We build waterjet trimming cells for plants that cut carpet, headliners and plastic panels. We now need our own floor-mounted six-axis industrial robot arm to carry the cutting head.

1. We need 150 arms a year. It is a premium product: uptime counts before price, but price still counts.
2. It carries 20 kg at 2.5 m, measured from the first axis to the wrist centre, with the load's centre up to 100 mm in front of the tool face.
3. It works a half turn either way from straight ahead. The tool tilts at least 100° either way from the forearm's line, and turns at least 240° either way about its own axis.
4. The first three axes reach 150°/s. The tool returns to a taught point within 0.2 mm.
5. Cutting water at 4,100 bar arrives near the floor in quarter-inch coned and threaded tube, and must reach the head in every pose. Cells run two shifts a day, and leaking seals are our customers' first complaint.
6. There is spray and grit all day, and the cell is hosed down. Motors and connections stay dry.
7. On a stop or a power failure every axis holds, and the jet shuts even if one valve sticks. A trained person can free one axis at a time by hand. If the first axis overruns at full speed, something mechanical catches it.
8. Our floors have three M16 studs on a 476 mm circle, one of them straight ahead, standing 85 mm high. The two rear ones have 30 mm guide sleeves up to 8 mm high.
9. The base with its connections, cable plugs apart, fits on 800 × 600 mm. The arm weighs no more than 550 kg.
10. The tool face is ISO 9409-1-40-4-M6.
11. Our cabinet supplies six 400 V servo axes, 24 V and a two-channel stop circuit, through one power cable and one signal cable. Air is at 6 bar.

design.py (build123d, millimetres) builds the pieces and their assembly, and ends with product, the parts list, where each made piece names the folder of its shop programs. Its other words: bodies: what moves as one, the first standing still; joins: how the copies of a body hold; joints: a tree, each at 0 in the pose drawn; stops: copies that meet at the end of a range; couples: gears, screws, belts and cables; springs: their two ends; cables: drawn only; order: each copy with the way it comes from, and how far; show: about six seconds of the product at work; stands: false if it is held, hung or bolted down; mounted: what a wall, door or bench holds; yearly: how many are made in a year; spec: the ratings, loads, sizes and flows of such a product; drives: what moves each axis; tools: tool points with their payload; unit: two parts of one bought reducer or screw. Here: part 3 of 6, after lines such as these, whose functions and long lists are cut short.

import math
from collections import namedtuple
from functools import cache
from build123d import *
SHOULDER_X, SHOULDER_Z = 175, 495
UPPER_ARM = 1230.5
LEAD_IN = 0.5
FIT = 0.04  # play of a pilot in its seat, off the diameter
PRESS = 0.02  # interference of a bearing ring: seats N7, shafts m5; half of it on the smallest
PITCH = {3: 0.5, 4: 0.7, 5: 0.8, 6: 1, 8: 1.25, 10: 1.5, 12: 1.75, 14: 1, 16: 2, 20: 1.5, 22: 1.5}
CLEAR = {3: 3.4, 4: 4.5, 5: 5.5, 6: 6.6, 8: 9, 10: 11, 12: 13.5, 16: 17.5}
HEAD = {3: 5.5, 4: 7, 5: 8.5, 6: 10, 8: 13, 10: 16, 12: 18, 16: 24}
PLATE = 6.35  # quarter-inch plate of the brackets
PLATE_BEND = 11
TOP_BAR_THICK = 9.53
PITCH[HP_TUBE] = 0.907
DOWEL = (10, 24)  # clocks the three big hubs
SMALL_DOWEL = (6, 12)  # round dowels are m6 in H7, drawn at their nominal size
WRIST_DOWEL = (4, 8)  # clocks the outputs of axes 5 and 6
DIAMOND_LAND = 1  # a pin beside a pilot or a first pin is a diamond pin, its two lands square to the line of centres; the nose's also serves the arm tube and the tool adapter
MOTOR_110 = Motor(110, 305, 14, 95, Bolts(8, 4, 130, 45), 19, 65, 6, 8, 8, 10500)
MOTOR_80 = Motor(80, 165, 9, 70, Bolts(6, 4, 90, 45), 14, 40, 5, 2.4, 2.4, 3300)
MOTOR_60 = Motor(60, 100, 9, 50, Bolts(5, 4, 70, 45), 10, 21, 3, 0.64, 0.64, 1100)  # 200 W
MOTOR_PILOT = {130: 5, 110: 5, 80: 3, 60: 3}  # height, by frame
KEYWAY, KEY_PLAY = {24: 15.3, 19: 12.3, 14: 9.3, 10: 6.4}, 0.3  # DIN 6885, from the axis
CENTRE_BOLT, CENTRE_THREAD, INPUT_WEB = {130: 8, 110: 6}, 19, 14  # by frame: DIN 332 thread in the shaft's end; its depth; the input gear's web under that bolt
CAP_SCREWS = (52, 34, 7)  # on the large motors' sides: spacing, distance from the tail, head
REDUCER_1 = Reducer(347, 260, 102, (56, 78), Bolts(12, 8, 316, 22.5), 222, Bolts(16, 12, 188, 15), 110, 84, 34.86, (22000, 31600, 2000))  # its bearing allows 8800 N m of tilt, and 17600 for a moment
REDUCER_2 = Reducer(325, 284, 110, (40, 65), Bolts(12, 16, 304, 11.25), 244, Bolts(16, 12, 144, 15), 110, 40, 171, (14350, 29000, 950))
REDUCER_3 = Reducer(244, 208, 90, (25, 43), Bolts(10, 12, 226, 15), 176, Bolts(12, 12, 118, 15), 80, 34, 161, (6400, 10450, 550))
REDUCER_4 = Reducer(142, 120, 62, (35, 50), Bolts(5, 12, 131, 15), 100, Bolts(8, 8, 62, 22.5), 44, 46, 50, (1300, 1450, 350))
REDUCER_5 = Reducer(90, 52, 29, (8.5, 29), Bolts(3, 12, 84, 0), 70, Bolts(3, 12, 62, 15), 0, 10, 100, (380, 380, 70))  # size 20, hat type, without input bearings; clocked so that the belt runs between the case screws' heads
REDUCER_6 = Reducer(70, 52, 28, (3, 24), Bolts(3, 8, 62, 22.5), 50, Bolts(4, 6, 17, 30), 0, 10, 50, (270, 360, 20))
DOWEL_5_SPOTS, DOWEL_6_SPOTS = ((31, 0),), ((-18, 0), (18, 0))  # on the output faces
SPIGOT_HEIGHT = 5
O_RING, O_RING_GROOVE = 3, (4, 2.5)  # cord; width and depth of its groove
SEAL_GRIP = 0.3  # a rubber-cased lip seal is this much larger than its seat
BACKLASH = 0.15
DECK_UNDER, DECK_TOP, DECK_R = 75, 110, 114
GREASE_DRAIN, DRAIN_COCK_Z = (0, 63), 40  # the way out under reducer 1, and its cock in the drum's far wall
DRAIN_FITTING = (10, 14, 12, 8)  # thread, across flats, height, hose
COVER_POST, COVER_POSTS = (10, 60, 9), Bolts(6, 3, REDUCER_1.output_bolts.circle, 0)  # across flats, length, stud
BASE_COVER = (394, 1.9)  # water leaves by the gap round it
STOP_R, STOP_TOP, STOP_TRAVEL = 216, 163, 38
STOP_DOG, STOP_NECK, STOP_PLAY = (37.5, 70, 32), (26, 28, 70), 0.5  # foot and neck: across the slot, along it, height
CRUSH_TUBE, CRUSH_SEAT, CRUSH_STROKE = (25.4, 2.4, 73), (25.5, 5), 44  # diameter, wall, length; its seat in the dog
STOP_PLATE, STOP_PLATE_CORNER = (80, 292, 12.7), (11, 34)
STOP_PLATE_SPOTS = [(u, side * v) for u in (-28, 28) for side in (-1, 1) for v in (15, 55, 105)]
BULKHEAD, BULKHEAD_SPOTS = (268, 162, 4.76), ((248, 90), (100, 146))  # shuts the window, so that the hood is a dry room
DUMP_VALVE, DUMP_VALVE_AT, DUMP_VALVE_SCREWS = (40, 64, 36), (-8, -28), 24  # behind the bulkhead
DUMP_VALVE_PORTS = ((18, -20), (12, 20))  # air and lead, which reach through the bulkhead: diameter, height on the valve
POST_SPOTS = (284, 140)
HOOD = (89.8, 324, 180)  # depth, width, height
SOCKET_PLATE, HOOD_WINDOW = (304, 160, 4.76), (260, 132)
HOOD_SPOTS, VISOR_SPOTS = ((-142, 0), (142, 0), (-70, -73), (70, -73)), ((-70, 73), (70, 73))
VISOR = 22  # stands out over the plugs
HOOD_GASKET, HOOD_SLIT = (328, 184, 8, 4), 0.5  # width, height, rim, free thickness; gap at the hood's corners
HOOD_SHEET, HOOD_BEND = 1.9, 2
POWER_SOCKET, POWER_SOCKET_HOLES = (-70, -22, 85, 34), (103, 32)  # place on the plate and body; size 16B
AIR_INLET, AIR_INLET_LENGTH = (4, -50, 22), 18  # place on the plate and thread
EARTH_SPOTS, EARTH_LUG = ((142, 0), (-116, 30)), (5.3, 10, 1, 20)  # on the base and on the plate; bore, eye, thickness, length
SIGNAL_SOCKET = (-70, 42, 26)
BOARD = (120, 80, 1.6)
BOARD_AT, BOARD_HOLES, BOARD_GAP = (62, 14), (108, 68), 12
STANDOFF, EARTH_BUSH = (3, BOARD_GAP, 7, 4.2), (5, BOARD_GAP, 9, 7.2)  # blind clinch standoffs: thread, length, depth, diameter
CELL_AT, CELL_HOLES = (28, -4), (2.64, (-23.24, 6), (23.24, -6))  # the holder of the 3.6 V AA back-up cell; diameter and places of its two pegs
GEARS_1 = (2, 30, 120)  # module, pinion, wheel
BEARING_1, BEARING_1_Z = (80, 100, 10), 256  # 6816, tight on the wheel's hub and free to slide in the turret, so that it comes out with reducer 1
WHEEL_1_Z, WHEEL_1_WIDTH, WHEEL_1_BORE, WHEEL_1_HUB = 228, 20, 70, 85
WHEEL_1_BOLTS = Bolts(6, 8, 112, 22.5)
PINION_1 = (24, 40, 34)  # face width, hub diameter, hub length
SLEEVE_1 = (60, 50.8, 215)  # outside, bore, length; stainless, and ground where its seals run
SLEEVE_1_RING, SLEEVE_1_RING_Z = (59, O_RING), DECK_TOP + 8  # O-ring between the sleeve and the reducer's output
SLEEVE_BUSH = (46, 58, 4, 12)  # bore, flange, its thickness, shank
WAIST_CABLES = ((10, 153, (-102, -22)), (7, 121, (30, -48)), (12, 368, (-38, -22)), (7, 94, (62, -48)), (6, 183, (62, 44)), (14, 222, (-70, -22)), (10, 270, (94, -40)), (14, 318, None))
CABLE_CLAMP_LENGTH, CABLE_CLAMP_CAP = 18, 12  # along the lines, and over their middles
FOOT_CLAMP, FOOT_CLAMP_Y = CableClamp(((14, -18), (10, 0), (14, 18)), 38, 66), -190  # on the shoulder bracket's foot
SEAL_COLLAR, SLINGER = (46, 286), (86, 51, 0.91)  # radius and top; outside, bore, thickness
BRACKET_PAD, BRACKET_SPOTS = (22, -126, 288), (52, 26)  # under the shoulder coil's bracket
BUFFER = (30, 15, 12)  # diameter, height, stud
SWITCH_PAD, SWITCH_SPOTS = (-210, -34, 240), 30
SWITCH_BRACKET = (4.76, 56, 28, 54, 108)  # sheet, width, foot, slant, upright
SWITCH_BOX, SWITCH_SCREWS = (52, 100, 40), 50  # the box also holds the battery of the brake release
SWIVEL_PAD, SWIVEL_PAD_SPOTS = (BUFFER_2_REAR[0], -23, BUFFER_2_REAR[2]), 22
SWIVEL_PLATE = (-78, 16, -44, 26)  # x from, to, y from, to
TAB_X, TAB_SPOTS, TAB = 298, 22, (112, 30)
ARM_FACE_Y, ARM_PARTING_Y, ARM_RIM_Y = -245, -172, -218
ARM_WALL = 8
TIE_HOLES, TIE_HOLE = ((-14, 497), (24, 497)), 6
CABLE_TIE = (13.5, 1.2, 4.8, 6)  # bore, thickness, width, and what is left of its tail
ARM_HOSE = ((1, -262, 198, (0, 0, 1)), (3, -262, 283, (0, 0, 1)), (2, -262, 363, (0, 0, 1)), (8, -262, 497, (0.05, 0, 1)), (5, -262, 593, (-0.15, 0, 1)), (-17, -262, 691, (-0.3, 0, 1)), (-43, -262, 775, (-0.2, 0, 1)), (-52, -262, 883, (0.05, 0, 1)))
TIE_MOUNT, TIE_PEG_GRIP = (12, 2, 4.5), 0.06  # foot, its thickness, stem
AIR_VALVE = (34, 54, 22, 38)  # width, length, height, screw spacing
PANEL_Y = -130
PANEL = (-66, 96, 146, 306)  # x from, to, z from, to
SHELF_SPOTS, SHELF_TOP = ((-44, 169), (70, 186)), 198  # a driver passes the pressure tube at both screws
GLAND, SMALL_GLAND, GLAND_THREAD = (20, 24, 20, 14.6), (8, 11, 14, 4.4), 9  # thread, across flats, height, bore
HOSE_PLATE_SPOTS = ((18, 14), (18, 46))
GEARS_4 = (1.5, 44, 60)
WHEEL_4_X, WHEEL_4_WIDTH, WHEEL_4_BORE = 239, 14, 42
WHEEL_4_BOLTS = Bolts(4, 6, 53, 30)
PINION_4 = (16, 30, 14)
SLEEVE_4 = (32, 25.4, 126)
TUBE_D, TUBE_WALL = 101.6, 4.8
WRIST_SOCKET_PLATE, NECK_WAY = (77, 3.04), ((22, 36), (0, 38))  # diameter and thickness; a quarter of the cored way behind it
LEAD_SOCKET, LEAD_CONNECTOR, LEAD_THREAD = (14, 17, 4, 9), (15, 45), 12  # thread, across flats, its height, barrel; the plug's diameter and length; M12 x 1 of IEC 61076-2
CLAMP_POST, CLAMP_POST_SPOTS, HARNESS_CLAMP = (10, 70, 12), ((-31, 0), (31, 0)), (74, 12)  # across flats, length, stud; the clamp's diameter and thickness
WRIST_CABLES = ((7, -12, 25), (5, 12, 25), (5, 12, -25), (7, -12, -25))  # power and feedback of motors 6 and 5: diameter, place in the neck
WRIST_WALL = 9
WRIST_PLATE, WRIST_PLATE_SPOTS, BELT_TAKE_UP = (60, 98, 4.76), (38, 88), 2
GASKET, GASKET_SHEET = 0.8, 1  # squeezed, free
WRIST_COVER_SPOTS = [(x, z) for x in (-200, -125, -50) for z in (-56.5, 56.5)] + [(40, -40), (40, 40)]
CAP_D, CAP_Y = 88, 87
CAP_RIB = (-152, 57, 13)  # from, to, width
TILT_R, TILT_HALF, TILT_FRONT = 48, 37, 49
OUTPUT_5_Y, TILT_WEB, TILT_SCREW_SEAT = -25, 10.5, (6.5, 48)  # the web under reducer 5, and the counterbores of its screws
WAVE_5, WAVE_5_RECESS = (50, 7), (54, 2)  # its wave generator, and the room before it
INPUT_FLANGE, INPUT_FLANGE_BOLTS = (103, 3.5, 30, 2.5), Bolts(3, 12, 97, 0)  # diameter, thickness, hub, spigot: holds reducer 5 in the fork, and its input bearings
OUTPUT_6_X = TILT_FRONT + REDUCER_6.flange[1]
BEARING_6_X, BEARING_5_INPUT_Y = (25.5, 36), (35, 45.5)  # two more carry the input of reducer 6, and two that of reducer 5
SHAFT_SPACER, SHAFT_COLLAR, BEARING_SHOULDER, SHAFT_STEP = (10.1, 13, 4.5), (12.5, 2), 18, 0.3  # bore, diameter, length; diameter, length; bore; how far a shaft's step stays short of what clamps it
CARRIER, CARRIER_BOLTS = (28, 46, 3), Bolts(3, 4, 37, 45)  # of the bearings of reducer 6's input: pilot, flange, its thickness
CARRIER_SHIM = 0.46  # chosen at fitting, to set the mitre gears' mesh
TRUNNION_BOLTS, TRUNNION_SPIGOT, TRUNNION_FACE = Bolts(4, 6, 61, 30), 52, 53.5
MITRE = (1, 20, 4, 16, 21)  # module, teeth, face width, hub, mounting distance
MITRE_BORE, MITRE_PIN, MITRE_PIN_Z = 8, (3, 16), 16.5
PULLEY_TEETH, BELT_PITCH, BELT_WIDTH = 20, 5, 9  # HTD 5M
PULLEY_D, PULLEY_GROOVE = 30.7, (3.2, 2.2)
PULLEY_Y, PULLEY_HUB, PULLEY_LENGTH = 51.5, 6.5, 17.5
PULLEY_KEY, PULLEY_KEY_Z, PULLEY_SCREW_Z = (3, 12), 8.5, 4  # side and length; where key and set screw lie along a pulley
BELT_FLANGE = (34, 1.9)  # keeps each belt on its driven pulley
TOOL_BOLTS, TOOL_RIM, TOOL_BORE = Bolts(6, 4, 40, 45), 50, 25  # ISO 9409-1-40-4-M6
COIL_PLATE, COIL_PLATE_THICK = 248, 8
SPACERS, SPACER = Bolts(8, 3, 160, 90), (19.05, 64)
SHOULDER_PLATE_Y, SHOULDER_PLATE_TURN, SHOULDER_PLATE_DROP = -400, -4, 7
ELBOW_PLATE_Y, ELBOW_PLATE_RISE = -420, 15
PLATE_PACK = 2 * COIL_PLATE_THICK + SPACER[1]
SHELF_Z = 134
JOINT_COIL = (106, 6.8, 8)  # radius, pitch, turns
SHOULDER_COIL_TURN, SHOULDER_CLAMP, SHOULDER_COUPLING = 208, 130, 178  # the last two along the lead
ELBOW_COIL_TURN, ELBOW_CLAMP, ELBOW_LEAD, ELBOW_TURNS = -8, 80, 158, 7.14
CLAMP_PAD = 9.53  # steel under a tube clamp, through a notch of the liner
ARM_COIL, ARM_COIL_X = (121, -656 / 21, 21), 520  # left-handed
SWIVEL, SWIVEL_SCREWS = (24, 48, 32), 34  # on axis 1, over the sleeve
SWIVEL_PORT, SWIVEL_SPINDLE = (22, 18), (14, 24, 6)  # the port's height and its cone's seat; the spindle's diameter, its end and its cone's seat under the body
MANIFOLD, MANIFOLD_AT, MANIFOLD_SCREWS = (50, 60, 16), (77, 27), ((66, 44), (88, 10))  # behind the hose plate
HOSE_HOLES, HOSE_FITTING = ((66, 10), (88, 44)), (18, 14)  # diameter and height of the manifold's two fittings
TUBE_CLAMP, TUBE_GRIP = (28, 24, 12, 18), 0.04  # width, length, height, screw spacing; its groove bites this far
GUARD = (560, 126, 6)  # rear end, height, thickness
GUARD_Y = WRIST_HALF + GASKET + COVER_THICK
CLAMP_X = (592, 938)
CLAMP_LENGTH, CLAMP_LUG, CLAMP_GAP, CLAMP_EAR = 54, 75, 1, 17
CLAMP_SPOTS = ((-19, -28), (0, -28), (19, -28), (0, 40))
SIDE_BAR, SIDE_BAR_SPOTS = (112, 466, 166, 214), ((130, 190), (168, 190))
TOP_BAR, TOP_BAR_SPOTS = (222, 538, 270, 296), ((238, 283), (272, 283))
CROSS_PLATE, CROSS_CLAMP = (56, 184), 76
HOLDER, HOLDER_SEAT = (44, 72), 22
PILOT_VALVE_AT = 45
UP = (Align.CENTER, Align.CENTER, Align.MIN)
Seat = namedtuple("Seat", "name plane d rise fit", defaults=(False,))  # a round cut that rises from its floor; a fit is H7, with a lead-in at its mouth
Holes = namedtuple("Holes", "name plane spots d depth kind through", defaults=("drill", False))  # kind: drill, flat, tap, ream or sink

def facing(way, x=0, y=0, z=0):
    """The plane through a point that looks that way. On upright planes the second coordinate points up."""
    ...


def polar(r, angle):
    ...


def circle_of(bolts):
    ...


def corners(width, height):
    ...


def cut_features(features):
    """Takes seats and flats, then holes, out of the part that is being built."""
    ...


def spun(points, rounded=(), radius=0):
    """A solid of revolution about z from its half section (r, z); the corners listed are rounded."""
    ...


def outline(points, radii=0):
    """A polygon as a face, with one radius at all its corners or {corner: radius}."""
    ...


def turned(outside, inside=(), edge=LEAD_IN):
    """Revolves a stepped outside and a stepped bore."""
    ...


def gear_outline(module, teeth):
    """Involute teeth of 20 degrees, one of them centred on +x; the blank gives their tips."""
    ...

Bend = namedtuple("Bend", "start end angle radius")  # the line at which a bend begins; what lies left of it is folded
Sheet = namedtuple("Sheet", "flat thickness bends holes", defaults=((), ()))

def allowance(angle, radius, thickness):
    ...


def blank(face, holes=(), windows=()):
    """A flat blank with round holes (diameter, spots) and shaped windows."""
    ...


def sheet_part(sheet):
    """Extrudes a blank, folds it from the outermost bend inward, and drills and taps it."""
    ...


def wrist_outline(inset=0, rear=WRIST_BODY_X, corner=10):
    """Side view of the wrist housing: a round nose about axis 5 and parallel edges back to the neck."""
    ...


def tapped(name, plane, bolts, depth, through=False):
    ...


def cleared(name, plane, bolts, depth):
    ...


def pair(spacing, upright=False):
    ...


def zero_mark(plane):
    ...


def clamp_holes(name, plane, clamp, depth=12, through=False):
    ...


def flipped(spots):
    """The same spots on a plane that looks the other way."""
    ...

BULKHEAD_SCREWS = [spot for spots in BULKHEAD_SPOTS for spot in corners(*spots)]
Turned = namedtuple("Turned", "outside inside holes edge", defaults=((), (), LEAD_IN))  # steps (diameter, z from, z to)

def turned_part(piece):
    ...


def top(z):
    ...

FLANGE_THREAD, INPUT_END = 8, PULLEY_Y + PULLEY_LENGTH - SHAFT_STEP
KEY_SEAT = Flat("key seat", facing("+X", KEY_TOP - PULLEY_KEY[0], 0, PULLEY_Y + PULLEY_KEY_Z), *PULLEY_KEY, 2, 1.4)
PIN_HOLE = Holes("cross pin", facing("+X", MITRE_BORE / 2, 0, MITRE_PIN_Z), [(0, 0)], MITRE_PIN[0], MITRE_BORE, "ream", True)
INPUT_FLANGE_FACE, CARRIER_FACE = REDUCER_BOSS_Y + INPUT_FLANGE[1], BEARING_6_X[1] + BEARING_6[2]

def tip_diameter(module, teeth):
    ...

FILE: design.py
def wheel_sizes(gears, width, bore, bolts, hub=()):
    outside = [(tip_diameter(gears[0], gears[2]), 0, width), *hub]
    return Turned(outside, [(bore, 0, outside[-1][2])], [cleared("wheel screws", top(width), bolts, width)])


def pinion_sizes(gears, sizes, motor):
    width, hub, length = sizes
    set_screw = Holes("set screw on the key", facing("+X", hub / 2, 0, width + length - 7), [(0, 0)], 5, hub / 2 - KEYWAY[motor.shaft] + 0.5, "tap", True)
    return Turned([(tip_diameter(*gears[:2]), 0, width), (hub, width, width + length)], [(motor.shaft, 0, width + length)], [set_screw])


WHEEL_1_SHOULDER = BEARING_1_Z - WHEEL_1_Z
WHEEL_1_SIZES = wheel_sizes(GEARS_1, WHEEL_1_WIDTH, WHEEL_1_BORE, WHEEL_1_BOLTS, [(WHEEL_1_HUB, WHEEL_1_WIDTH, WHEEL_1_SHOULDER), (BEARING_1[0] + PRESS, WHEEL_1_SHOULDER, WHEEL_1_SHOULDER + BEARING_1[2])])
WHEEL_4_SIZES = wheel_sizes(GEARS_4, WHEEL_4_WIDTH, WHEEL_4_BORE, WHEEL_4_BOLTS)
PINION_1_SIZES, PINION_4_SIZES = pinion_sizes(GEARS_1, PINION_1, MOTOR_110), pinion_sizes(GEARS_4, PINION_4, MOTOR_80)


def gear_part(piece, module, teeth, motor=None):
    """A turned blank with its teeth; a pinion has the keyway of its motor."""
    with BuildPart() as part:
        add(turned(piece.outside, piece.inside))
        cut_features(piece.holes)
        if motor:
            Box(KEYWAY[motor.shaft], motor.key, 200, align=(Align.MIN, Align.CENTER, Align.CENTER), mode=Mode.SUBTRACT)
        extrude(gear_outline(module, teeth).translate((0, 0, -1)), piece.outside[-1][2] + 2, dir=(0, 0, 1), mode=Mode.INTERSECT, clean=False)
    return part.part


def make_axis_1_wheel():
    return gear_part(WHEEL_1_SIZES, GEARS_1[0], GEARS_1[2])


def make_axis_1_pinion():
    return gear_part(PINION_1_SIZES, *GEARS_1[:2], MOTOR_110)


def make_axis_4_wheel():
    return gear_part(WHEEL_4_SIZES, GEARS_4[0], GEARS_4[2])


def make_axis_4_pinion():
    return gear_part(PINION_4_SIZES, *GEARS_4[:2], MOTOR_80)


PULLEY_SIZES = Turned(
    [(12.6, 0, 1.5), (20, 1.5, PULLEY_HUB), (BELT_FLANGE[0], PULLEY_HUB, PULLEY_HUB + 1), (PULLEY_D, PULLEY_HUB + 1, PULLEY_LENGTH)], [(MOTOR_60.shaft + 0.02, 0, PULLEY_LENGTH)],
    [Holes("set screw on the key", facing("+X", 10, 0, PULLEY_SCREW_Z), [(0, 0)], 3, 4, "tap", True)], 0.2)


def make_pulley():
    width, depth = PULLEY_GROOVE
    with BuildPart() as part:
        add(turned_part(PULLEY_SIZES))
        Box(KEYWAY[MOTOR_60.shaft], MOTOR_60.key, 200, align=(Align.MIN, Align.CENTER, Align.CENTER), mode=Mode.SUBTRACT)
        with BuildSketch(top(PULLEY_HUB + 1)):
            with PolarLocations(PULLEY_D / 2 - depth + 4, PULLEY_TEETH):
                SlotOverall(8, width)
        extrude(amount=PULLEY_LENGTH, mode=Mode.SUBTRACT)
    return part.part


# ---------------------------------------------------------------- milled pieces, each an outline drawn up along z
# Tilt housing: z is axis 5, with the trunnion's side up; x is axis 6.
TILT_FACE, TILT_5_FACE, CARRIER_SEAT = facing("+X", TILT_FRONT), facing("-Z", z=OUTPUT_5_Y), facing("+X", CARRIER_FACE - CARRIER[2] - CARRIER_SHIM)
TILT_RELIEF_Z = OUTPUT_5_Y - REDUCER_5.flange[0] + 0.5
TILT_SPOTS = circle_of(REDUCER_5.output_bolts)[1:-1]  # the carrier lies where the other two would be
GREASE_6 = Holes("grease plug of the mitre gears", facing("-X", -TILT_R), [(0, 0)], 6, TILT_R - TRUNNION_SPIGOT / 2, "tap", True)

TILT_CUTS = [
    Seat("trunnion bore", top(OUTPUT_5_Y + TILT_WEB), TRUNNION_SPIGOT, TILT_HALF - OUTPUT_5_Y - TILT_WEB, True),
    Seat("relief of reducer 5", facing("-Z", z=TILT_RELIEF_Z), REDUCER_5.outside + 1, TILT_HALF + TILT_RELIEF_Z + 1),
    Seat("pilot of reducer 5", TILT_5_FACE, REDUCER_5.output + FIT, OUTPUT_5_Y - TILT_RELIEF_Z, True),
    Seat("room of the wave generator", TILT_5_FACE.offset(-WAVE_5_RECESS[1]), WAVE_5_RECESS[0], WAVE_5_RECESS[1] + 0.5),
    Seat("pilot of reducer 6", TILT_FACE.offset(-4.5), REDUCER_6.pilot, 4.5, True),
    Seat("seat of the carrier", CARRIER_SEAT, CARRIER[1] + 1, TILT_FRONT - 4 - CARRIER_SEAT.origin.X),
    Seat("pilot of the carrier", facing("+X", MITRE[4]), CARRIER[0], CARRIER_SEAT.origin.X - MITRE[4], True),
    Holes("counterbores of reducer 5", top(TILT_HALF), TILT_SPOTS, *TILT_SCREW_SEAT, "flat"),
    Holes("screws of reducer 5", TILT_5_FACE, TILT_SPOTS, CLEAR[3], TILT_HALF - TILT_SCREW_SEAT[1] - OUTPUT_5_Y, "drill", True),
    Holes("dowel of reducer 5", TILT_5_FACE, DOWEL_5_SPOTS, WRIST_DOWEL[0], WRIST_DOWEL[1] / 2 + 1, "ream"),
    tapped("carrier screws", CARRIER_SEAT, CARRIER_BOLTS, 8),
    tapped("trunnion screws", top(TILT_HALF), TRUNNION_BOLTS, 16),
    tapped("case screws of reducer 6", TILT_FACE, REDUCER_6.case_bolts, 9),
    zero_mark(facing("-Y", 0, -TILT_R, 6 - TILT_HALF)),
    zero_mark(facing("-Y", TILT_FRONT - 5, -37.6)),
    GREASE_6,
]


def tilt_outline():
    with BuildSketch() as sketch:
        with BuildLine():
            Polyline(polar(TILT_R, 70), (TILT_FRONT, 36), (TILT_FRONT, -36), polar(TILT_R, -70))
            ThreePointArc(polar(TILT_R, -70), (-TILT_R, 0), polar(TILT_R, 70))
        make_face()
    return sketch.face()


def make_tilt_housing():
    with BuildPart() as part:
        extrude(tilt_outline(), TILT_HALF, both=True)
        cut_features(TILT_CUTS)
    return part.part


# Guard clamp: z is the arm tube's axis, and the guard lies on its +x face.
CLAMP_SCREW_SPOTS = [(CLAMP_LUG - 8, z) for z in (-14, 14)]
CLAMP_CUTS = [
    Holes("clamp screws", facing("+X", CLAMP_EAR), CLAMP_SCREW_SPOTS, CLEAR[6], CLAMP_EAR - CLAMP_GAP, "drill", True),
    Holes("clamp threads", facing("+X", CLAMP_EAR), flipped(CLAMP_SCREW_SPOTS), 6, CLAMP_EAR - CLAMP_GAP, "tap", True),
    Holes("guard screws", facing("+X", GUARD_Y), [(-z, x) for x, z in CLAMP_SPOTS], 5, 12, "tap"),
    Seat("seat of the tube", top(-CLAMP_LENGTH / 2 - 0.5), TUBE_D, CLAMP_LENGTH + 1),
]


def clamp_outline():
    half = [(CLAMP_GAP, CLAMP_LUG), (CLAMP_EAR, CLAMP_LUG), (CLAMP_EAR, 54), (GUARD_Y, 48)]
    return outline([(x, -y) for x, y in half] + half[::-1], {1: 2, 2: 9, 3: 3, 4: 3, 5: 9, 6: 2})


def make_guard_clamp():
    with BuildPart() as part:
        extrude(clamp_outline(), CLAMP_LENGTH / 2, both=True)
        cut_features(CLAMP_CUTS)
    return part.part


# Stop dog: it stands on z = 0 and slides along y.
CRUSH_SEATS = [Seat("seat of a crush tube", facing(way, 0, side * (STOP_DOG[1] / 2 - CRUSH_SEAT[1]), STOP_DOG[2] / 2), *CRUSH_SEAT) for way, side in (("-Y", -1), ("+Y", 1))]


def dog_outline(sizes):
    return outline(corners(*sizes[:2]), 3)


def make_stop_dog():
    with BuildPart() as part:
        for sizes in (STOP_DOG, STOP_NECK):
            extrude(dog_outline(sizes), sizes[2])
        cut_features(CRUSH_SEATS)
    return part.part


HOLDER_TOP = facing("+Y", 0, HOLDER[0] / 2, PILOT_VALVE_AT)
HOLDER_SIDE = facing("+X", HOLDER[0] / 2, 0, HOLDER[1] - 22)
HOLDER_CUTS = [
    Holes("bore of the cutting head", top(HOLDER[1]), [(0, 0)], TOOL_BORE, HOLDER[1], "ream", True),
    Holes("counterbores", top(HOLDER[1]), circle_of(TOOL_BOLTS), 11, HOLDER[1] - HOLDER_SEAT, "flat"),
    cleared("tool screws", facing("-Z"), TOOL_BOLTS, HOLDER_SEAT),
    Holes("set screws", HOLDER_SIDE, pair(20, True), 6, 10.5, "tap", True),
    Holes("valve screws", HOLDER_TOP, pair(AIR_VALVE[3], True), 4, 10, "tap", True),
]


def holder_outline():
    return outline(corners(HOLDER[0], HOLDER[0]), 3)


def make_head_holder():
    with BuildPart() as part:
        extrude(holder_outline(), HOLDER[1])
        cut_features(HOLDER_CUTS)
    return part.part


# ---------------------------------------------------------------- sheet and plate
def turned_by(points, angle):
    return [tuple(Vector(*p).rotate(Axis.Z, angle))[:2] for p in points]


def shifted(points, u, v):
    return [(a + u, b + v) for a, b in points]


def clamp_spots(place):
    """The two screws of a tube clamp that stands at this place on a plate."""
    return [tuple((place * Pos(*spot)).position)[:2] for spot in pair(TUBE_CLAMP[3])]


def clamp_threads(*places, thickness=PLATE):
    return [Holes("tube clamp screws", top(thickness), [spot for place in places for spot in clamp_spots(place)], 5, thickness, "tap", True)]


def countersunk(name, plane, size, spots, thickness):
    """Clearance holes with countersinks for ISO 10642."""
    d = 2.25 * size
    return [Holes(name, plane, spots, CLEAR[size], thickness, "drill", True), Holes("countersinks", plane, spots, d, (d - CLEAR[size]) / 2, "sink")]


def bar(x0, x1, z0, z1, corner=4):
    return outline([(x0, z0), (x1, z0), (x1, z1), (x0, z1)], corner)


POWER_SOCKET_SPOTS = shifted(corners(*POWER_SOCKET_HOLES), *POWER_SOCKET[:2])
SIGNAL_SOCKET_SPOTS = shifted(corners(28, 28), *SIGNAL_SOCKET[:2])
BOARD_SPOTS = shifted(corners(*BOARD_HOLES), *BOARD_AT)


def hood_sheet():
    """The long walls lap the short ones; the corners are filled with seam sealer before coating, which is not drawn."""
    depth, width, height = HOOD
    u, v = width / 2 - HOOD_BEND - HOOD_SHEET, height / 2 - HOOD_BEND - HOOD_SHEET
    bend, short, long = allowance(90, HOOD_BEND, HOOD_SHEET), v + HOOD_BEND - HOOD_SLIT, u + HOOD_BEND + HOOD_SHEET
    wall, notch = bend + depth - HOOD_BEND - HOOD_SHEET, bend + 1
    corner = [(u + wall, short), (u + notch, short), (u + notch, v), (u, v), (u, v + notch), (long, v + notch), (long, v + wall)]
    cross = [(a, -b) for a, b in reversed(corner)] + corner
    holes, window = [(CLEAR[5], HOOD_SPOTS + VISOR_SPOTS)], outline(corners(*HOOD_WINDOW), 4)
    lines = [((u, v), (u, -v)), ((-u, -v), (-u, v)), ((-u, v), (u, v)), ((u, -v), (-u, -v))]
    return Sheet(blank(outline(cross + turned_by(cross, 180)), holes, [window]), HOOD_SHEET, [Bend(*line, 90, HOOD_BEND) for line in lines])


def socket_plate_sheet():
    t = SOCKET_PLATE[2]
    window = outline(shifted(corners(POWER_SOCKET[2] + 1, POWER_SOCKET[3] + 1), *POWER_SOCKET[:2]), 3)
    drilled = [Holes(name, top(t), spots, d, t, kind, True) for name, spots, d, kind in (
        ("socket screws", POWER_SOCKET_SPOTS + SIGNAL_SOCKET_SPOTS, CLEAR[4], "drill"), ("standoffs", BOARD_SPOTS, STANDOFF[3], "drill"), ("earth bush", EARTH_SPOTS[1:], EARTH_BUSH[3], "drill"), ("hood screws", HOOD_SPOTS + VISOR_SPOTS, 5, "tap"))]
    return Sheet(blank(outline(corners(*SOCKET_PLATE[:2]), 6), [(d + 0.5, [(a, b)]) for a, b, d in (SIGNAL_SOCKET, AIR_INLET)], [window]), t, (), drilled + countersunk("post screws", facing("-Z"), 6, corners(*POST_SPOTS), t))


def socket_gasket_sheet():
    return Sheet(blank(outline(corners(*SOCKET_PLATE[:2]), 6), [(CLEAR[5], HOOD_SPOTS + VISOR_SPOTS)], [outline(corners(*HOOD_WINDOW), 4)]), GASKET_SHEET)


def visor_sheet():
    half, knee = HOOD[1] / 2, HOOD[2] / 2 - HOOD_BEND - HOOD_SHEET
    edge = knee + allowance(90, HOOD_BEND, HOOD_SHEET) + VISOR - HOOD_BEND - HOOD_SHEET
    return Sheet(blank(bar(-half, half, HOOD_WINDOW[1] / 2, edge), [(CLEAR[5], VISOR_SPOTS)]), HOOD_SHEET, [Bend((-half, knee), (half, knee), 90, HOOD_BEND)])


def hood_gasket_sheet():
    width, height, rim, thickness = HOOD_GASKET
    return Sheet(blank(outline(corners(width, height), 4), (), [outline(corners(width - 2 * rim, height - 2 * rim), 3)]), thickness)


GLAND_SPOTS = [spot for d, angle, spot in WAIST_CABLES if spot]
DUMP_VALVE_SPOTS = shifted(pair(DUMP_VALVE_SCREWS), *DUMP_VALVE_AT)


def bulkhead_sheet():
    holes = [(CLEAR[5], BULKHEAD_SCREWS), (CLEAR[4], DUMP_VALVE_SPOTS), *((d + 0.5, shifted([(0, v)], *DUMP_VALVE_AT)) for d, v in DUMP_VALVE_PORTS)]
    return Sheet(blank(outline(corners(*BULKHEAD[:2]), 8), holes), BULKHEAD[2], (), [Holes("glands", top(BULKHEAD[2]), GLAND_SPOTS, GLAND[0], BULKHEAD[2], "tap", True)])


def base_cover_sheet():
    return Sheet(blank(Face(Wire.make_circle(BASE_COVER[0] / 2)), [(CLEAR[6], circle_of(COVER_POSTS))]), BASE_COVER[1])


def stop_plate_sheet():
    (width, length, t), (u, v) = STOP_PLATE, STOP_PLATE_CORNER
    half = [(-width / 2, length / 2), (width / 2 - u, length / 2), (width / 2, length / 2 - v)]
    window = outline(corners(STOP_NECK[0] + 2 * STOP_PLAY, STOP_NECK[1] + 2 * (STOP_TRAVEL + CRUSH_STROKE)), 3)
    return Sheet(blank(outline([(x, -y) for x, y in half] + half[::-1], 10), (), [window]), t, (), countersunk("plate screws", top(t), 8, STOP_PLATE_SPOTS, t))


def slinger_sheet():
    return Sheet(blank(Face(Wire.make_circle(SLINGER[0] / 2)), [(SLINGER[1], [(0, 0)])]), SLINGER[2])


def carrier_shim_sheet():
    return Sheet(blank(Face(Wire.make_circle(CARRIER[1] / 2)), [(CARRIER[0] + 0.4, [(0, 0)]), (CLEAR[3], circle_of(CARRIER_BOLTS))]), CARRIER_SHIM)


LEAD_SPOTS = [(y, z) for d, y, z in WRIST_CABLES]


def wrist_socket_plate_sheet():
    d, t = WRIST_SOCKET_PLATE
    return Sheet(blank(Face(Wire.make_circle(d / 2)), [(CLEAR[6], CLAMP_POST_SPOTS)]), t, (), [Holes("sockets", top(t), LEAD_SPOTS, LEAD_SOCKET[0], t, "tap", True)])


def swivel_plate_sheet():
    holes = [(CLEAR[6], shifted(pair(SWIVEL_PAD_SPOTS, True), *SWIVEL_PAD[:2])), (CLEAR[5], pair(SWIVEL_SCREWS, True)), (SWIVEL_SPINDLE[0] + 5, [(0, 0)])]
    return Sheet(blank(bar(*SWIVEL_PLATE), holes), PLATE)


def clamp_pad_sheet():
    return Sheet(outline(corners(*TUBE_CLAMP[:2]), 2), CLAMP_PAD, (), [Holes("clamp screws", top(CLAMP_PAD), pair(TUBE_CLAMP[3]), CLEAR[5], CLAMP_PAD, "drill", True)])


def belt_flange_sheet():
    return Sheet(blank(Face(Wire.make_circle(BELT_FLANGE[0] / 2)), [(CLEAR[4], [(0, 0)])]), BELT_FLANGE[1])


def switch_bracket_sheet():
    t, width, foot, slant, upright = SWITCH_BRACKET
    bend = allowance(45, t, t)
    second = foot + bend + slant
    holes = [(CLEAR[6], pair(SWITCH_SPOTS)), (CLEAR[4], shifted(pair(SWITCH_SCREWS, True), 0, second + bend + upright / 2))]
    return Sheet(blank(bar(-width / 2, width / 2, -14, second + bend + upright), holes), t, [Bend((-width / 2, v), (width / 2, v), angle, t) for v, angle in ((foot, 45), (second, -45))])


SHOULDER_CLAMP_AT = Rot(0, 0, SHOULDER_COIL_TURN) * Pos(-JOINT_COIL[0], SHOULDER_CLAMP)
ELBOW_CLAMP_AT = Rot(0, 0, ELBOW_COIL_TURN) * Pos(-JOINT_COIL[0], ELBOW_CLAMP)
HALF_PLATE = COIL_PLATE / 2
LOBED_PLATE = [(HALF_PLATE, HALF_PLATE), (-HALF_PLATE, HALF_PLATE), (-HALF_PLATE, -HALF_PLATE), (HALF_PLATE + 6, -HALF_PLATE), (184, -66), (HALF_PLATE, 30)]


def coil_plate_sheet():
    return Sheet(blank(outline(corners(COIL_PLATE, COIL_PLATE), 3), [(CLEAR[8], circle_of(SPACERS))]), COIL_PLATE_THICK)


def liner_sheet(points, clamp):
    """Notched from its edge for the pad of the tube clamp."""
    notch = clamp * bar(-TUBE_CLAMP[0] / 2 - 1, TUBE_CLAMP[0] / 2 + 1, -TUBE_CLAMP[1] / 2 - 1, 60, 2)
    return Sheet(blank(outline(points, 3), [(CLEAR[8], circle_of(SPACERS))], [notch]), COIL_PLATE_THICK)


def shoulder_liner_sheet():
    return liner_sheet(LOBED_PLATE, SHOULDER_CLAMP_AT)


def elbow_liner_sheet():
    return liner_sheet(corners(COIL_PLATE, COIL_PLATE), ELBOW_CLAMP_AT)


def shoulder_bracket_sheet():
    """Backs the shoulder coil's plates; its leg goes down, and its foot back under the lower arm to the turret."""
    x, y, z = BRACKET_PAD
    u, start = x - SHOULDER_X, z - SHOULDER_Z + SHOULDER_PLATE_DROP + PLATE_BEND + PLATE
    screws = start - allowance(90, PLATE_BEND, PLATE) - (y - SHOULDER_PLATE_Y - PLATE_PACK - PLATE - PLATE_BEND)
    plate = turned_by(LOBED_PLATE, SHOULDER_PLATE_TURN)
    leg = [(u - 42, start + 10), (u - 42, screws - 26), (u + 42, screws - 26), (u + 42, start + 10), (-50, -121)]
    holes = [(CLEAR[8], turned_by(circle_of(SPACERS), SHOULDER_PLATE_TURN) + shifted(corners(*BRACKET_SPOTS), u, screws))]
    foot = facing("+Y", u, start - PLATE_BEND, SHOULDER_PLATE_Y + PLATE_PACK + PLATE - FOOT_CLAMP_Y)
    threaded = [*clamp_threads(Rot(0, 0, SHOULDER_PLATE_TURN) * SHOULDER_CLAMP_AT), clamp_holes("cable clamp screws", foot, FOOT_CLAMP, PLATE, True)]
    return Sheet(blank(outline(plate[:3] + leg + plate[3:], 4), holes), PLATE, [Bend((u + 42, start), (u - 42, start), -90, PLATE_BEND)], threaded)


def elbow_bracket_sheet():
    """Backs the elbow coil's plates; its shelf reaches over the lower arm to the side panel."""
    bend = allowance(90, PLATE_BEND, PLATE)
    first = SHELF_Z - ELBOW_PLATE_RISE - PLATE_BEND
    second = first + bend + (PANEL_Y - ELBOW_PLATE_Y - PLATE_PACK - 2 * (PLATE + PLATE_BEND))
    rise = second + bend - (SHELF_Z + PLATE + PLATE_BEND)
    left, right = PANEL[:2]
    side = [(-HALF_PLATE, -HALF_PLATE), (HALF_PLATE, -HALF_PLATE), (HALF_PLATE, first + bend + 10), (right, second - 10), (right, rise + SHELF_TOP), (left, rise + SHELF_TOP), (left, second - 10), (-HALF_PLATE, first + bend + 10)]
    holes = [(CLEAR[8], circle_of(SPACERS) + shifted(SHELF_SPOTS, 0, rise))]
    bends = [Bend((-HALF_PLATE, first), (HALF_PLATE, first), -90, PLATE_BEND), Bend((left, second), (right, second), 90, PLATE_BEND)]
    return Sheet(blank(outline(side, 4), holes), PLATE, bends, clamp_threads(ELBOW_CLAMP_AT))


SIDE_CLAMP_AT = Pos(SIDE_BAR[1] - 18, 194)
TOP_CLAMP_AT = Pos(-ARM_COIL_X, TOP_BAR_SPOTS[0][1])
TAB_CLAMP_AT = Pos(20 - TAB[0] + 18, 0)
CROSS_CLAMPS_AT = [Pos(0, v) * Rot(0, 0, 90) for v in (CROSS_CLAMP, -CROSS_CLAMP)]


def side_bar_sheet():
    return Sheet(blank(bar(*SIDE_BAR), [(CLEAR[8], SIDE_BAR_SPOTS)]), PLATE, (), clamp_threads(SIDE_CLAMP_AT))


def top_bar_sheet():
    x0, x1, z0, z1 = TOP_BAR
    screws = Holes("bar screws", top(TOP_BAR_THICK), flipped(TOP_BAR_SPOTS), CLEAR[6], TOP_BAR_THICK, "drill", True)
    return Sheet(bar(-x1, -x0, z0, z1), TOP_BAR_THICK, (), [screws, *clamp_threads(TOP_CLAMP_AT, thickness=TOP_BAR_THICK)])


def supply_tab_sheet():
    return Sheet(blank(bar(20 - TAB[0], 22, -TAB[1] / 2, TAB[1] / 2), [(CLEAR[6], pair(TAB_SPOTS))]), PLATE, (), clamp_threads(TAB_CLAMP_AT))


def hose_plate_sheet():
    return Sheet(blank(bar(-6, 106, -8, 62), [(CLEAR[6], HOSE_PLATE_SPOTS), (CLEAR[5], MANIFOLD_SCREWS), (HOSE_FITTING[0] + 1, HOSE_HOLES)]), PLATE)


def cross_plate_sheet():
    return Sheet(blank(outline(corners(*CROSS_PLATE), 12), [(CLEAR[6], circle_of(TOOL_BOLTS)), (TOOL_BORE + 0.4, [(0, 0)])]), PLATE, (), clamp_threads(*CROSS_CLAMPS_AT))


def wrist_motor_plate_sheet():
    slot = outline(corners(CLEAR[4] + 2 * BELT_TAKE_UP + 0.4, CLEAR[4] + 0.4), CLEAR[4] / 2)
    holes = [(MOTOR_60.pilot + 0.4, [(0, 0)]), (CLEAR[5], circle_of(MOTOR_60.bolts))]
    return Sheet(blank(outline(corners(*WRIST_PLATE[:2]), 5), holes, [Pos(*spot) * slot for spot in corners(*WRIST_PLATE_SPOTS)]), WRIST_PLATE[2])


def wrist_gasket_sheet():
    return Sheet(blank(wrist_outline(), [(3.2, WRIST_COVER_SPOTS)], [wrist_outline(WRIST_WALL, corner=5)]), GASKET_SHEET)


GUARD_SPOTS = shifted(CLAMP_SPOTS, CLAMP_X[1] - UPPER_ARM, 0) + shifted(CLAMP_SPOTS[1:2], CLAMP_X[0] - UPPER_ARM, 0)


def guard_sheet():
    """Counts from the wrist centre; its keyhole lets the cover's cap and rib through."""
    rear, half = GUARD[0] - UPPER_ARM, GUARD[1] / 2
    start, end, width = CAP_RIB
    edge = outline([(rear + 24, half), (rear, half - 24), (rear, 24 - half), (rear + 24, -half), (half + 6, -half), (half + 6, half)], {0: 8, 1: 8, 2: 8, 3: 8, 4: 16, 5: 16})
    return Sheet(blank(edge, [(CLEAR[5], GUARD_SPOTS), (CAP_D + 2, [(0, 0)])], [bar(start - 1, end + 1, -width / 2 - 1, width / 2 + 1)]), GUARD[2])


def make_hood():
    return sheet_part(hood_sheet())


def make_connector_plate():
    return sheet_part(socket_plate_sheet())


def make_plate_gasket():
    return sheet_part(socket_gasket_sheet())


def make_hood_visor():
    return sheet_part(visor_sheet())


def make_hood_gasket():
    return sheet_part(hood_gasket_sheet())


def make_bulkhead():
    return sheet_part(bulkhead_sheet())


def make_base_cover():
    return sheet_part(base_cover_sheet())


def make_stop_plate():
    return sheet_part(stop_plate_sheet())


def make_carrier_shim():
    return sheet_part(carrier_shim_sheet())


def make_wrist_socket_plate():
    return sheet_part(wrist_socket_plate_sheet())


def make_slinger():
    return sheet_part(slinger_sheet())


def make_swivel_plate():
    return sheet_part(swivel_plate_sheet())


def make_clamp_pad():
    return sheet_part(clamp_pad_sheet())


def make_belt_flange():
    return sheet_part(belt_flange_sheet())


def make_switch_bracket():
    return sheet_part(switch_bracket_sheet())


def make_coil_plate():
    return sheet_part(coil_plate_sheet())


def make_shoulder_liner():
    return sheet_part(shoulder_liner_sheet())


def make_elbow_liner():
    return sheet_part(elbow_liner_sheet())


def make_shoulder_bracket():
    return sheet_part(shoulder_bracket_sheet())


def make_elbow_bracket():
    return sheet_part(elbow_bracket_sheet())


def make_side_bar():
    return sheet_part(side_bar_sheet())


def make_top_bar():
    return sheet_part(top_bar_sheet())


def make_supply_tab():
    return sheet_part(supply_tab_sheet())


def make_hose_plate():
    return sheet_part(hose_plate_sheet())


def make_cross_plate():
    return sheet_part(cross_plate_sheet())


def make_wrist_motor_plate():
    return sheet_part(wrist_motor_plate_sheet())


def make_wrist_gasket():
    return sheet_part(wrist_gasket_sheet())


def make_guard():
    return sheet_part(guard_sheet())


def make_measuring_board():
    with BuildPart() as part:
        with BuildSketch():
            Rectangle(*BOARD[:2])
            with Locations(*corners(*BOARD_HOLES)):
                Circle(1.6, mode=Mode.SUBTRACT)
            with Locations(*shifted(CELL_HOLES[1:], *CELL_AT)):
                Circle(CELL_HOLES[0] / 2, mode=Mode.SUBTRACT)
        extrude(amount=BOARD[2])
    return part.part


# ---------------------------------------------------------------- bought drives
def plain(d, z0, z1, spots=((0, 0),), mode=Mode.ADD):
    """Plain cylinders along z, in the part that is being built."""
    with Locations(*((u, v, z0) for u, v in spots)):
        Cylinder(d / 2, z1 - z0, align=UP, mode=mode)


def hollow(d, z0, z1, spots=((0, 0),)):
    plain(d, z0, z1, spots, Mode.SUBTRACT)


def threads(d, z0, z1, spots=((0, 0),), male=False, pitch=None):
    return [{"male": male, "d": d, "pitch": pitch or PITCH[d], "from": [u, v, z0], "to": [u, v, z1]} for u, v in spots]


def motor_rooms(m):
    """Diameter and ends of the rooms of rotor, brake and encoder."""
    return [(round(share * m.frame), -round(z0 * m.length), -round(z1 * m.length)) for share, z0, z1 in ((0.5, 0.56, 0.14), (0.72, 0.74, 0.6), (0.56, 0.88, 0.78))]


def make_stator(m):
    """Case and windings of a servo motor: flange on z = 0, plugs toward +x (the smallest: +y)."""
    notch, spots = 2 * (m.frame / 2 - polar(m.bolts.circle / 2, 45)[0] + HEAD[m.bolts.size] / 2 + 1.5), circle_of(m.bolts)
    with BuildPart() as part:
        extrude(outline(corners(m.frame, m.frame), m.frame / 16), m.length, dir=(0, 0, -1))
        plain(m.pilot - FIT, 0, MOTOR_PILOT[m.frame])
        if m is not MOTOR_60:
            extrude([Pos(*spot, -m.flange) * outline(corners(notch, notch), 7) for spot in corners(m.frame, m.frame)], m.length, dir=(0, 0, -1), mode=Mode.SUBTRACT)
            for z in (22 - m.length, -0.58 * m.length):
                extrude(Pos(0, 0, z) * blank(outline(corners(200, 200)), (), [outline(corners(m.frame - 2, m.frame - 2))]), 1.5, mode=Mode.SUBTRACT)
            extrude(facing("+X", m.frame / 2 - 2, 0, 43 - m.length) * outline(corners(m.frame * 0.42, 34), 4), 20)
        else:
            extrude(facing("+Y", 0, m.frame / 2 - 1, -m.length / 2) * outline(corners(24, 24), 3), 8.5)
        if m.frame > 100:
            spacing, tail, head = CAP_SCREWS
            with Locations(*(facing(way, 0, side * m.frame / 2, tail - m.length) for way, side in (("+Y", 1), ("-Y", -1)))):
                with Locations(*pair(spacing)):
                    Cylinder(head / 2, 2, align=UP)
        hollow(m.bolts.size if m is MOTOR_60 else CLEAR[m.bolts.size], -m.flange - 1, 1, spots)
        for d, z0, z1 in motor_rooms(m):
            hollow(d, z0, z1)
        hollow(m.shaft + 0.1, motor_rooms(m)[2][1], MOTOR_PILOT[m.frame])
    return part.part


def key_on(shaft, width, z0, z1):
    """A parallel key toward +x, in the part that is being built."""
    with Locations((0, 0, z0)):
        Box(KEYWAY[shaft] - KEY_PLAY, width, z1 - z0, align=(Align.MIN, Align.CENTER, Align.MIN))


def make_rotor(m):
    (d, z0, z1), brake, encoder = motor_rooms(m)
    with BuildPart() as part:
        plain(m.shaft, encoder[1] + 1, m.shaft_length)
        plain(d - 1, z0 + 0.1, z1 - 0.1)
        key_on(m.shaft, m.key, MOTOR_PILOT[m.frame] + 2, m.shaft_length - 1)
        if m.frame in CENTRE_BOLT:
            hollow(CENTRE_BOLT[m.frame], m.shaft_length - CENTRE_THREAD, m.shaft_length)
    return part.part


def make_ring(bore, d, z0, z1):
    with BuildPart() as part:
        plain(d, z0, z1)
        hollow(bore, z0, z1)
    return part.part


def make_brake(m):
    return make_ring(m.shaft + 1, *motor_rooms(m)[1])


def make_encoder(m):
    return make_ring(m.shaft + 1, *motor_rooms(m)[2])


def o_ring_z(r):
    """The case's O-ring lies in the pilot that enters the housing."""
    return 7 - r.flange[0] if r is REDUCER_4 else -r.flange[1] - 10


def make_reducer_case(r):
    with BuildPart() as part:
        plain(r.pilot - FIT, -r.length, -3 if r.flange[0] <= 3 else -4)
        plain(r.outside, -r.flange[1], -r.flange[0])
        hollow(r.output + 0.2, -r.length + 1.5 * (r in HOLLOW_BORE), 0)
        hollow(r.input + 1, -r.length, 0)
        hollow(CLEAR[r.case_bolts.size], -r.flange[1], -r.flange[0], circle_of(r.case_bolts))
        if r is REDUCER_6:
            hollow(6, -r.flange[0] - 3.5, 0, circle_of(r.case_bolts))
        if r.pilot > 100:
            width, depth = O_RING_GROOVE
            add(make_ring(r.pilot - 2 * depth, r.pilot + 2, o_ring_z(r) - width / 2, o_ring_z(r) + width / 2), mode=Mode.SUBTRACT)
    return part.part


OUTPUT_THREAD = {REDUCER_1: 30, REDUCER_2: 30, REDUCER_3: 23, REDUCER_4: 14, REDUCER_5: 8, REDUCER_6: 10}
CASE_5_THREAD, OUTPUT_5_END = 10, INPUT_FLANGE[3] + 0.5 - REDUCER_5.length
HOLLOW_BORE, INPUT_1_BORE = {REDUCER_1: SLEEVE_1[0] + 0.4, REDUCER_4: SLEEVE_4[0] + 0.06}, 63
OUTPUT_DOWELS = {**{r: (DOWEL, pair(r.output_bolts.circle, True)) for r in (REDUCER_1, REDUCER_2, REDUCER_3)},
                 REDUCER_4: (SMALL_DOWEL, [(0, REDUCER_4.output_bolts.circle / 2)]), REDUCER_5: (WRIST_DOWEL, flipped(DOWEL_5_SPOTS)), REDUCER_6: (WRIST_DOWEL, DOWEL_6_SPOTS)}


def make_case_5():
    """The crossed roller's outer ring with the brim of the flexspline, which is tapped from behind."""
    r = REDUCER_5
    with BuildPart() as part:
        plain(r.outside - FIT, -r.length, -r.flange[0])
        hollow(r.output + 0.2, OUTPUT_5_END - 0.1, 0)
        hollow(r.pilot, -r.length, 0)
        hollow(r.case_bolts.size, -r.length, CASE_5_THREAD - r.length, circle_of(r.case_bolts))
    return part.part


def make_reducer_output(r):
    with BuildPart() as part:
        plain(r.output, OUTPUT_5_END if r is REDUCER_5 else 2 - r.length, 0)
        if r.spigot:
            plain(r.spigot - FIT, 0, SPIGOT_HEIGHT)
        hollow(r.input + 0.1, -r.length, -r.length / 3 + 0.1)
        if r is REDUCER_5:
            hollow(WAVE_5[0] + 0.2, -r.length, 0)
        if r in HOLLOW_BORE:
            hollow(HOLLOW_BORE[r], -r.length, SPIGOT_HEIGHT)
        if r is REDUCER_1:
            (width, depth), z = O_RING_GROOVE, DECK_TOP - SLEEVE_1_RING_Z
            hollow(SLEEVE_1[0] + 2 * depth, z - width / 2, z + width / 2)
            hollow(DRAIN_FITTING[3], -r.length, 0, [(GREASE_DRAIN[0], -GREASE_DRAIN[1])])
        hollow(r.output_bolts.size, -OUTPUT_THREAD[r], 0, circle_of(r.output_bolts))
        (d, length), spots = OUTPUT_DOWELS[r]
        hollow(d, -length / 2, 0, spots)
    return part.part


def make_hollow_input(r, length, bore, spigot, bolts):
    """The input of a hollow reducer, with the flange that takes its gear wheel."""
    with BuildPart() as part:
        plain(r.input, -length, -r.length / 3)
        plain(bolts.circle + 2.25 * bolts.size, -length, -r.length - 1)
        plain(spigot - FIT, -length - SPIGOT_HEIGHT, -length)
        hollow(bore, -length - SPIGOT_HEIGHT, 0)
        hollow(bolts.size, -length, 2.3 * bolts.size - length, circle_of(bolts))
    return part.part


def make_input_gear(r, m, motor_face):
    """The input gear of a cycloidal reducer: it slides on its motor's key, and a centre bolt holds it against the shaft's end."""
    end, bolt = m.shaft_length - motor_face, CENTRE_BOLT[m.frame]
    with BuildPart() as part:
        plain(r.input, 7 - motor_face, -r.length / 3)
        hollow(m.shaft + 0.02, -motor_face, end)
        hollow(CLEAR[bolt], end, 0)
        hollow(HEAD[bolt] + 1, end + INPUT_WEB, 0)
        with Locations((0, 0, -motor_face)):
            Box(KEYWAY[m.shaft], m.key, m.shaft_length, align=(Align.MIN, Align.CENTER, Align.MIN), mode=Mode.SUBTRACT)
    return part.part

def make_input_5():
    """The wave generator on its shaft, with a collar, a key seat for its pulley and a thread for its belt flange. It counts its z from the wrist centre."""
    (d, width), (collar, length), seat = WAVE_5, SHAFT_COLLAR, BEARING_5_INPUT_Y[0]
    with BuildPart() as part:
        add(turned([(d, seat - length - width, seat - length), (collar, seat - length, seat), (REDUCER_5.input + PRESS / 4, seat, INPUT_END)], edge=0.3))
        cut_features([KEY_SEAT])
        hollow(4, INPUT_END - FLANGE_THREAD, INPUT_END)
    return part.part


def make_input_6():
    """The wave generator's shaft, with a collar, stepped and cross-drilled for its mitre gear. It counts its z from the wrist centre."""
    step, (collar, length) = MITRE[4] + SHAFT_STEP, SHAFT_COLLAR
    with BuildPart() as part:
        add(turned([(MITRE_BORE - 0.02, 9, step), (REDUCER_6.input + PRESS / 4, step, CARRIER_FACE), (collar, CARRIER_FACE, CARRIER_FACE + length), (REDUCER_6.input, CARRIER_FACE + length, OUTPUT_6_X - REDUCER_6.length / 3)], edge=0.3))
        cut_features([PIN_HOLE])
    return part.part


def make_mitre_gear():
    module, teeth, width, hub, back = MITRE
    pitch = module * teeth / 2
    cone, involute = pitch * math.sqrt(2), lambda a: math.tan(a) - a

    def flank(height, side, turn):
        half = (math.pi * module - BACKLASH) / 4 / cone + involute(math.radians(20)) - involute(math.acos(min(cone * math.cos(math.radians(20)) / (cone + height), 1)))
        return Vector(*polar(math.tan(math.pi / 4 + math.atan(height / cone)), turn + side * math.degrees(half) * math.sqrt(2)), 1)

    heights = [module * h for h in (-1.25, -0.6, 0, 0.5, 1)]
    rays = [flank(h, side, 360 * k / teeth) for k in range(teeth) for side in (-1, 1) for h in heights[::-side]]
    toe = 2 * pitch - width * math.sqrt(2)
    with BuildPart() as part:
        add(Solid.make_loft([Wire.make_polygon([ray * z for ray in rays]) for z in (5, 13)], ruled=True))
        add(spun([(0, toe - 6), (6, toe - 6), (9, toe - 9), (13, 2 * pitch - 13), (hub / 2, 2 * pitch - hub / 2), (0, 2 * pitch - hub / 2)]), mode=Mode.INTERSECT, clean=False)
        plain(hub, 11, back)
        hollow(MITRE_BORE, 0, back)
        cut_features([PIN_HOLE._replace(plane=facing("+X", hub / 2, 0, MITRE_PIN_Z), depth=hub)])
    return part.part


def make_belt(span):
    with BuildPart() as part:
        with BuildSketch():
            with Locations((span / 2, 0)):
                SlotCenterToCenter(span, PULLEY_D + 4.4)
                SlotCenterToCenter(span, PULLEY_D, mode=Mode.SUBTRACT)
        extrude(amount=BELT_WIDTH)
    return part.part


# ---------------------------------------------------------------- standard parts
def ball_row(bore, outside, width, play=0):
    """The balls of a bearing, as one ring."""
    return Pos(0, 0, width / 2) * Solid.make_torus((bore + outside) / 4, 0.14 * (outside - bore) + play)


def make_inner_ring(bore, outside, width, balls=False):
    with BuildPart() as part:
        add(make_ring(bore, bore + 0.32 * (outside - bore), 0, width))
        if balls:
            add(ball_row(bore, outside, width, FIT), mode=Mode.SUBTRACT)
    return part.part


def make_outer_ring(bore, outside, width, balls=False):
    with BuildPart() as part:
        add(make_ring(bore + 0.32 * (outside - bore) + 0.2, outside, 0, width))
        if balls:
            add(ball_row(bore, outside, width))
    return part.part


def make_lip_seal(shaft, outside, width):
    r, rim = shaft / 2, (outside + SEAL_GRIP) / 2
    with BuildPart() as part:
        add(spun([(rim, 0), (rim, width), (r + 0.8, width), (r - 0.1, 0.3 * width), (r + 1.2, 0.15 * width), (r + 2, width - 1.5), (rim - 1.5, width - 1.5), (rim - 1.5, 0)]))
    return part.part


def case_ring(r):
    return round(r.pilot - 2 * O_RING_GROOVE[1]), O_RING


def make_o_ring(bore, cord):
    with BuildPart() as part:
        Torus((bore + cord) / 2, cord / 2)
    return part.part


def make_screw(standard, d, length):
    """Cap screw ISO 4762, button head ISO 7380, countersunk ISO 10642 or set screw ISO 4026."""
    r, tip = d / 2, min(0.6, 0.12 * d)
    shank = [(0, -length), (r - tip, -length), (r, tip - length)]
    head, key = {
        "ISO4762": ([(r, 0), (HEAD[d] / 2, 0), (HEAD[d] / 2, 0.9 * d), (0.44 * HEAD[d], d), (0, d)], 0.77 * d),
        "ISO7380": ([(r, 0), (0.88 * d, 0), (0.88 * d, 0.1 * d), (0.7 * d, 0.36 * d), (0.4 * d, 0.55 * d), (0, 0.55 * d)], 0.62 * d),
        "ISO10642": ([(r, -0.62 * d), (1.12 * d, 0), (0, 0)], 0.62 * d),
        "ISO4026": ([(r, 0), (0, 0)], 0.5 * d)}[standard]
    with BuildPart() as part:
        add(spun(shank + head))
        with BuildSketch(top(head[-1][1])):
            RegularPolygon(key / 2, 6, major_radius=False)
        extrude(amount=-0.45 * d, mode=Mode.SUBTRACT)
    return part.part


def make_dowel(d, length):
    with BuildPart() as part:
        add(turned([(d, 0, length)], edge=d / 10))
    return part.part


def make_diamond_pin(d, length):
    """A round shank, tight in its hole so that it cannot turn, and a head that is relieved down to two lands on the y axis."""
    flank = [(DIAMOND_LAND / 2, -d / 2), (d / 3, 0), (DIAMOND_LAND / 2, d / 2)]
    with BuildPart() as part:
        add(turned([(d - FIT, 0, length)], edge=d / 10))
        extrude(outline(flank + [(-u, -v) for u, v in flank]), length, mode=Mode.INTERSECT)
        add(turned([(d + PRESS, 0, length / 2)], edge=d / 10))
    return part.part


def make_key():
    with BuildPart() as part:
        extrude(outline(corners(*PULLEY_KEY), KEY_SEAT.corner), PULLEY_KEY[0])
    return part.part


def hexagon(flats, z0, z1, plane=Plane.XY):
    """A hexagon bar along a plane's normal, in the part that is being built."""
    add(Solid.extrude(plane.offset(z0) * outline([polar(flats / math.sqrt(3), 60 * k) for k in range(6)]), plane.z_dir * (z1 - z0)))


def make_standoff(thread, length, depth, d):
    """Its head is clinched flush into the sheet; it is drawn lying on it."""
    with BuildPart() as part:
        plain(d + 1.6, -0.5, 0)
        plain(d + 0.04, 0, length)
        hollow(thread, length - depth, length)
    return part.part


def make_earth_lug():
    """A ring terminal; its barrel points along +y."""
    bore, eye, thickness, length = EARTH_LUG
    with BuildPart() as part:
        plain(eye, 0, thickness)
        extrude(bar(-2.5, 2.5, 0, length - 7, 0), thickness)
        with Locations(facing("+Y", 0, length - 9, 3)):
            Cylinder(3, 9, align=UP)
        hollow(bore, 0, thickness)
    return part.part


def make_air_inlet(nut=False):
    """Its hexagon lies outside the plate, its nut inside."""
    with BuildPart() as part:
        with BuildSketch(top(0 if nut else -6)):
            RegularPolygon(13.5, 6, major_radius=False)
        extrude(amount=6)
        if not nut:
            plain(AIR_INLET[2], -20, AIR_INLET_LENGTH)
        hollow(AIR_INLET[2] if nut else 11, -20, AIR_INLET_LENGTH)
    return part.part


def make_post(flats, length, stud):
    with BuildPart() as part:
        with BuildSketch():
            RegularPolygon(flats / 2, 6, major_radius=False)
        extrude(amount=length)
        plain(6, -stud, 0)
        hollow(6, length - 14, length)
    return part.part


def make_buffer():
    d, height, stud = BUFFER
    with BuildPart() as part:
        add(spun([(0, -stud), (4, -stud), (4, 0), (d / 2, 0), (d / 2 - 1, height), (0, height)], (4,), 3))
    return part.part


def make_manifold():
    """Lies behind the hose plate, with its two fittings through it."""
    with BuildPart() as part:
        extrude(Pos(*MANIFOLD_AT) * outline(corners(*MANIFOLD[:2]), 3), MANIFOLD[2], dir=(0, 0, -1))
        plain(HOSE_FITTING[0], 0, HOSE_FITTING[1], HOSE_HOLES)
        hollow(5, -12, 0, MANIFOLD_SCREWS)
    return part.part


def make_harness_clamp():
    """A split plastic plate whose grommets grip the four cables; its halves and grommets are drawn as one."""
    with BuildPart() as part:
        add(turned([(HARNESS_CLAMP[0], 0, HARNESS_CLAMP[1])], edge=1))
        hollow(CLEAR[6], 0, HARNESS_CLAMP[1], CLAMP_POST_SPOTS)
        for d, y, z in WRIST_CABLES:
            hollow(d, 0, HARNESS_CLAMP[1], [(-y, z)])
    return part.part


def make_cable_clamp(clamp):
    """A plastic block, split through its rubber-lined ways, which run along y; its two halves are drawn as one."""
    with BuildPart() as part:
        extrude(outline(corners(clamp.spacing + 14, CABLE_CLAMP_LENGTH), 2), clamp.height)
        for d, x in clamp.ways:
            with Locations(facing("+Y", x, 0, clamp.height - CABLE_CLAMP_CAP)):
                Cylinder(d / 2, CABLE_CLAMP_LENGTH, mode=Mode.SUBTRACT)
        hollow(CLEAR[6], 0, clamp.height, pair(clamp.spacing))
    return part.part


def make_cable_tie(bore=CABLE_TIE[0]):
    thickness, width, tail = CABLE_TIE[1:]
    with BuildPart() as part:
        plain(bore + 2 * thickness, -width / 2, width / 2)
        with Locations((bore / 2 + 2.5, 0, 0)):
            Box(5, 5, width + 1)
            Box(2.5 + tail, thickness, width, align=(Align.MIN, Align.CENTER, Align.CENTER))
        hollow(bore, -width, width)
    return part.part


def make_push_mount_tie():
    """Its peg looks along +y; the peg's ribs are not drawn"""
    (foot, thick, stem), face, band = TIE_MOUNT, ARM_FACE_Y - ARM_HOSE[0][1], CABLE_TIE[0] / 2
    with BuildPart() as part:
        add(make_cable_tie())
        add(facing("+Y") * turned([(stem, band + LEAD_IN, face - thick), (foot, face - thick, face), (TIE_HOLE + TIE_PEG_GRIP, face, face + ARM_WALL)], edge=0.3))
    return part.part


def make_sleeve_bush():
    """Its flange lies under z = 0, and its mouth is rounded."""
    bore, flange, thick, shank = SLEEVE_BUSH
    seat = (SLEEVE_1[1] + 2 * PRESS) / 2
    with BuildPart() as part:
        add(spun([(bore / 2, -thick), (flange / 2, -thick), (flange / 2, 0), (seat, 0), (seat, shank), (bore / 2 + 1, shank), (bore / 2, shank - 4)], (0,), thick))
    return part.part


def make_lead_socket():
    """Its hexagon lies on the plate; its barrel is threaded M12 for the plug's nut."""
    thread, flats, height, barrel = LEAD_SOCKET
    with BuildPart() as part:
        hexagon(flats, 0, height)
        plain(thread, -GLAND_THREAD, 0)
        plain(LEAD_THREAD, 0, height + barrel)
    return part.part


def make_lead_connector():
    """A keyed plug; its coupling nut is drawn as one with it."""
    d, length = LEAD_CONNECTOR
    with BuildPart() as part:
        add(turned([(d, 0, length - 8), (d - 4, length - 8, length)], edge=1))
        hollow(LEAD_THREAD, 0, LEAD_SOCKET[3] - 1)
    return part.part
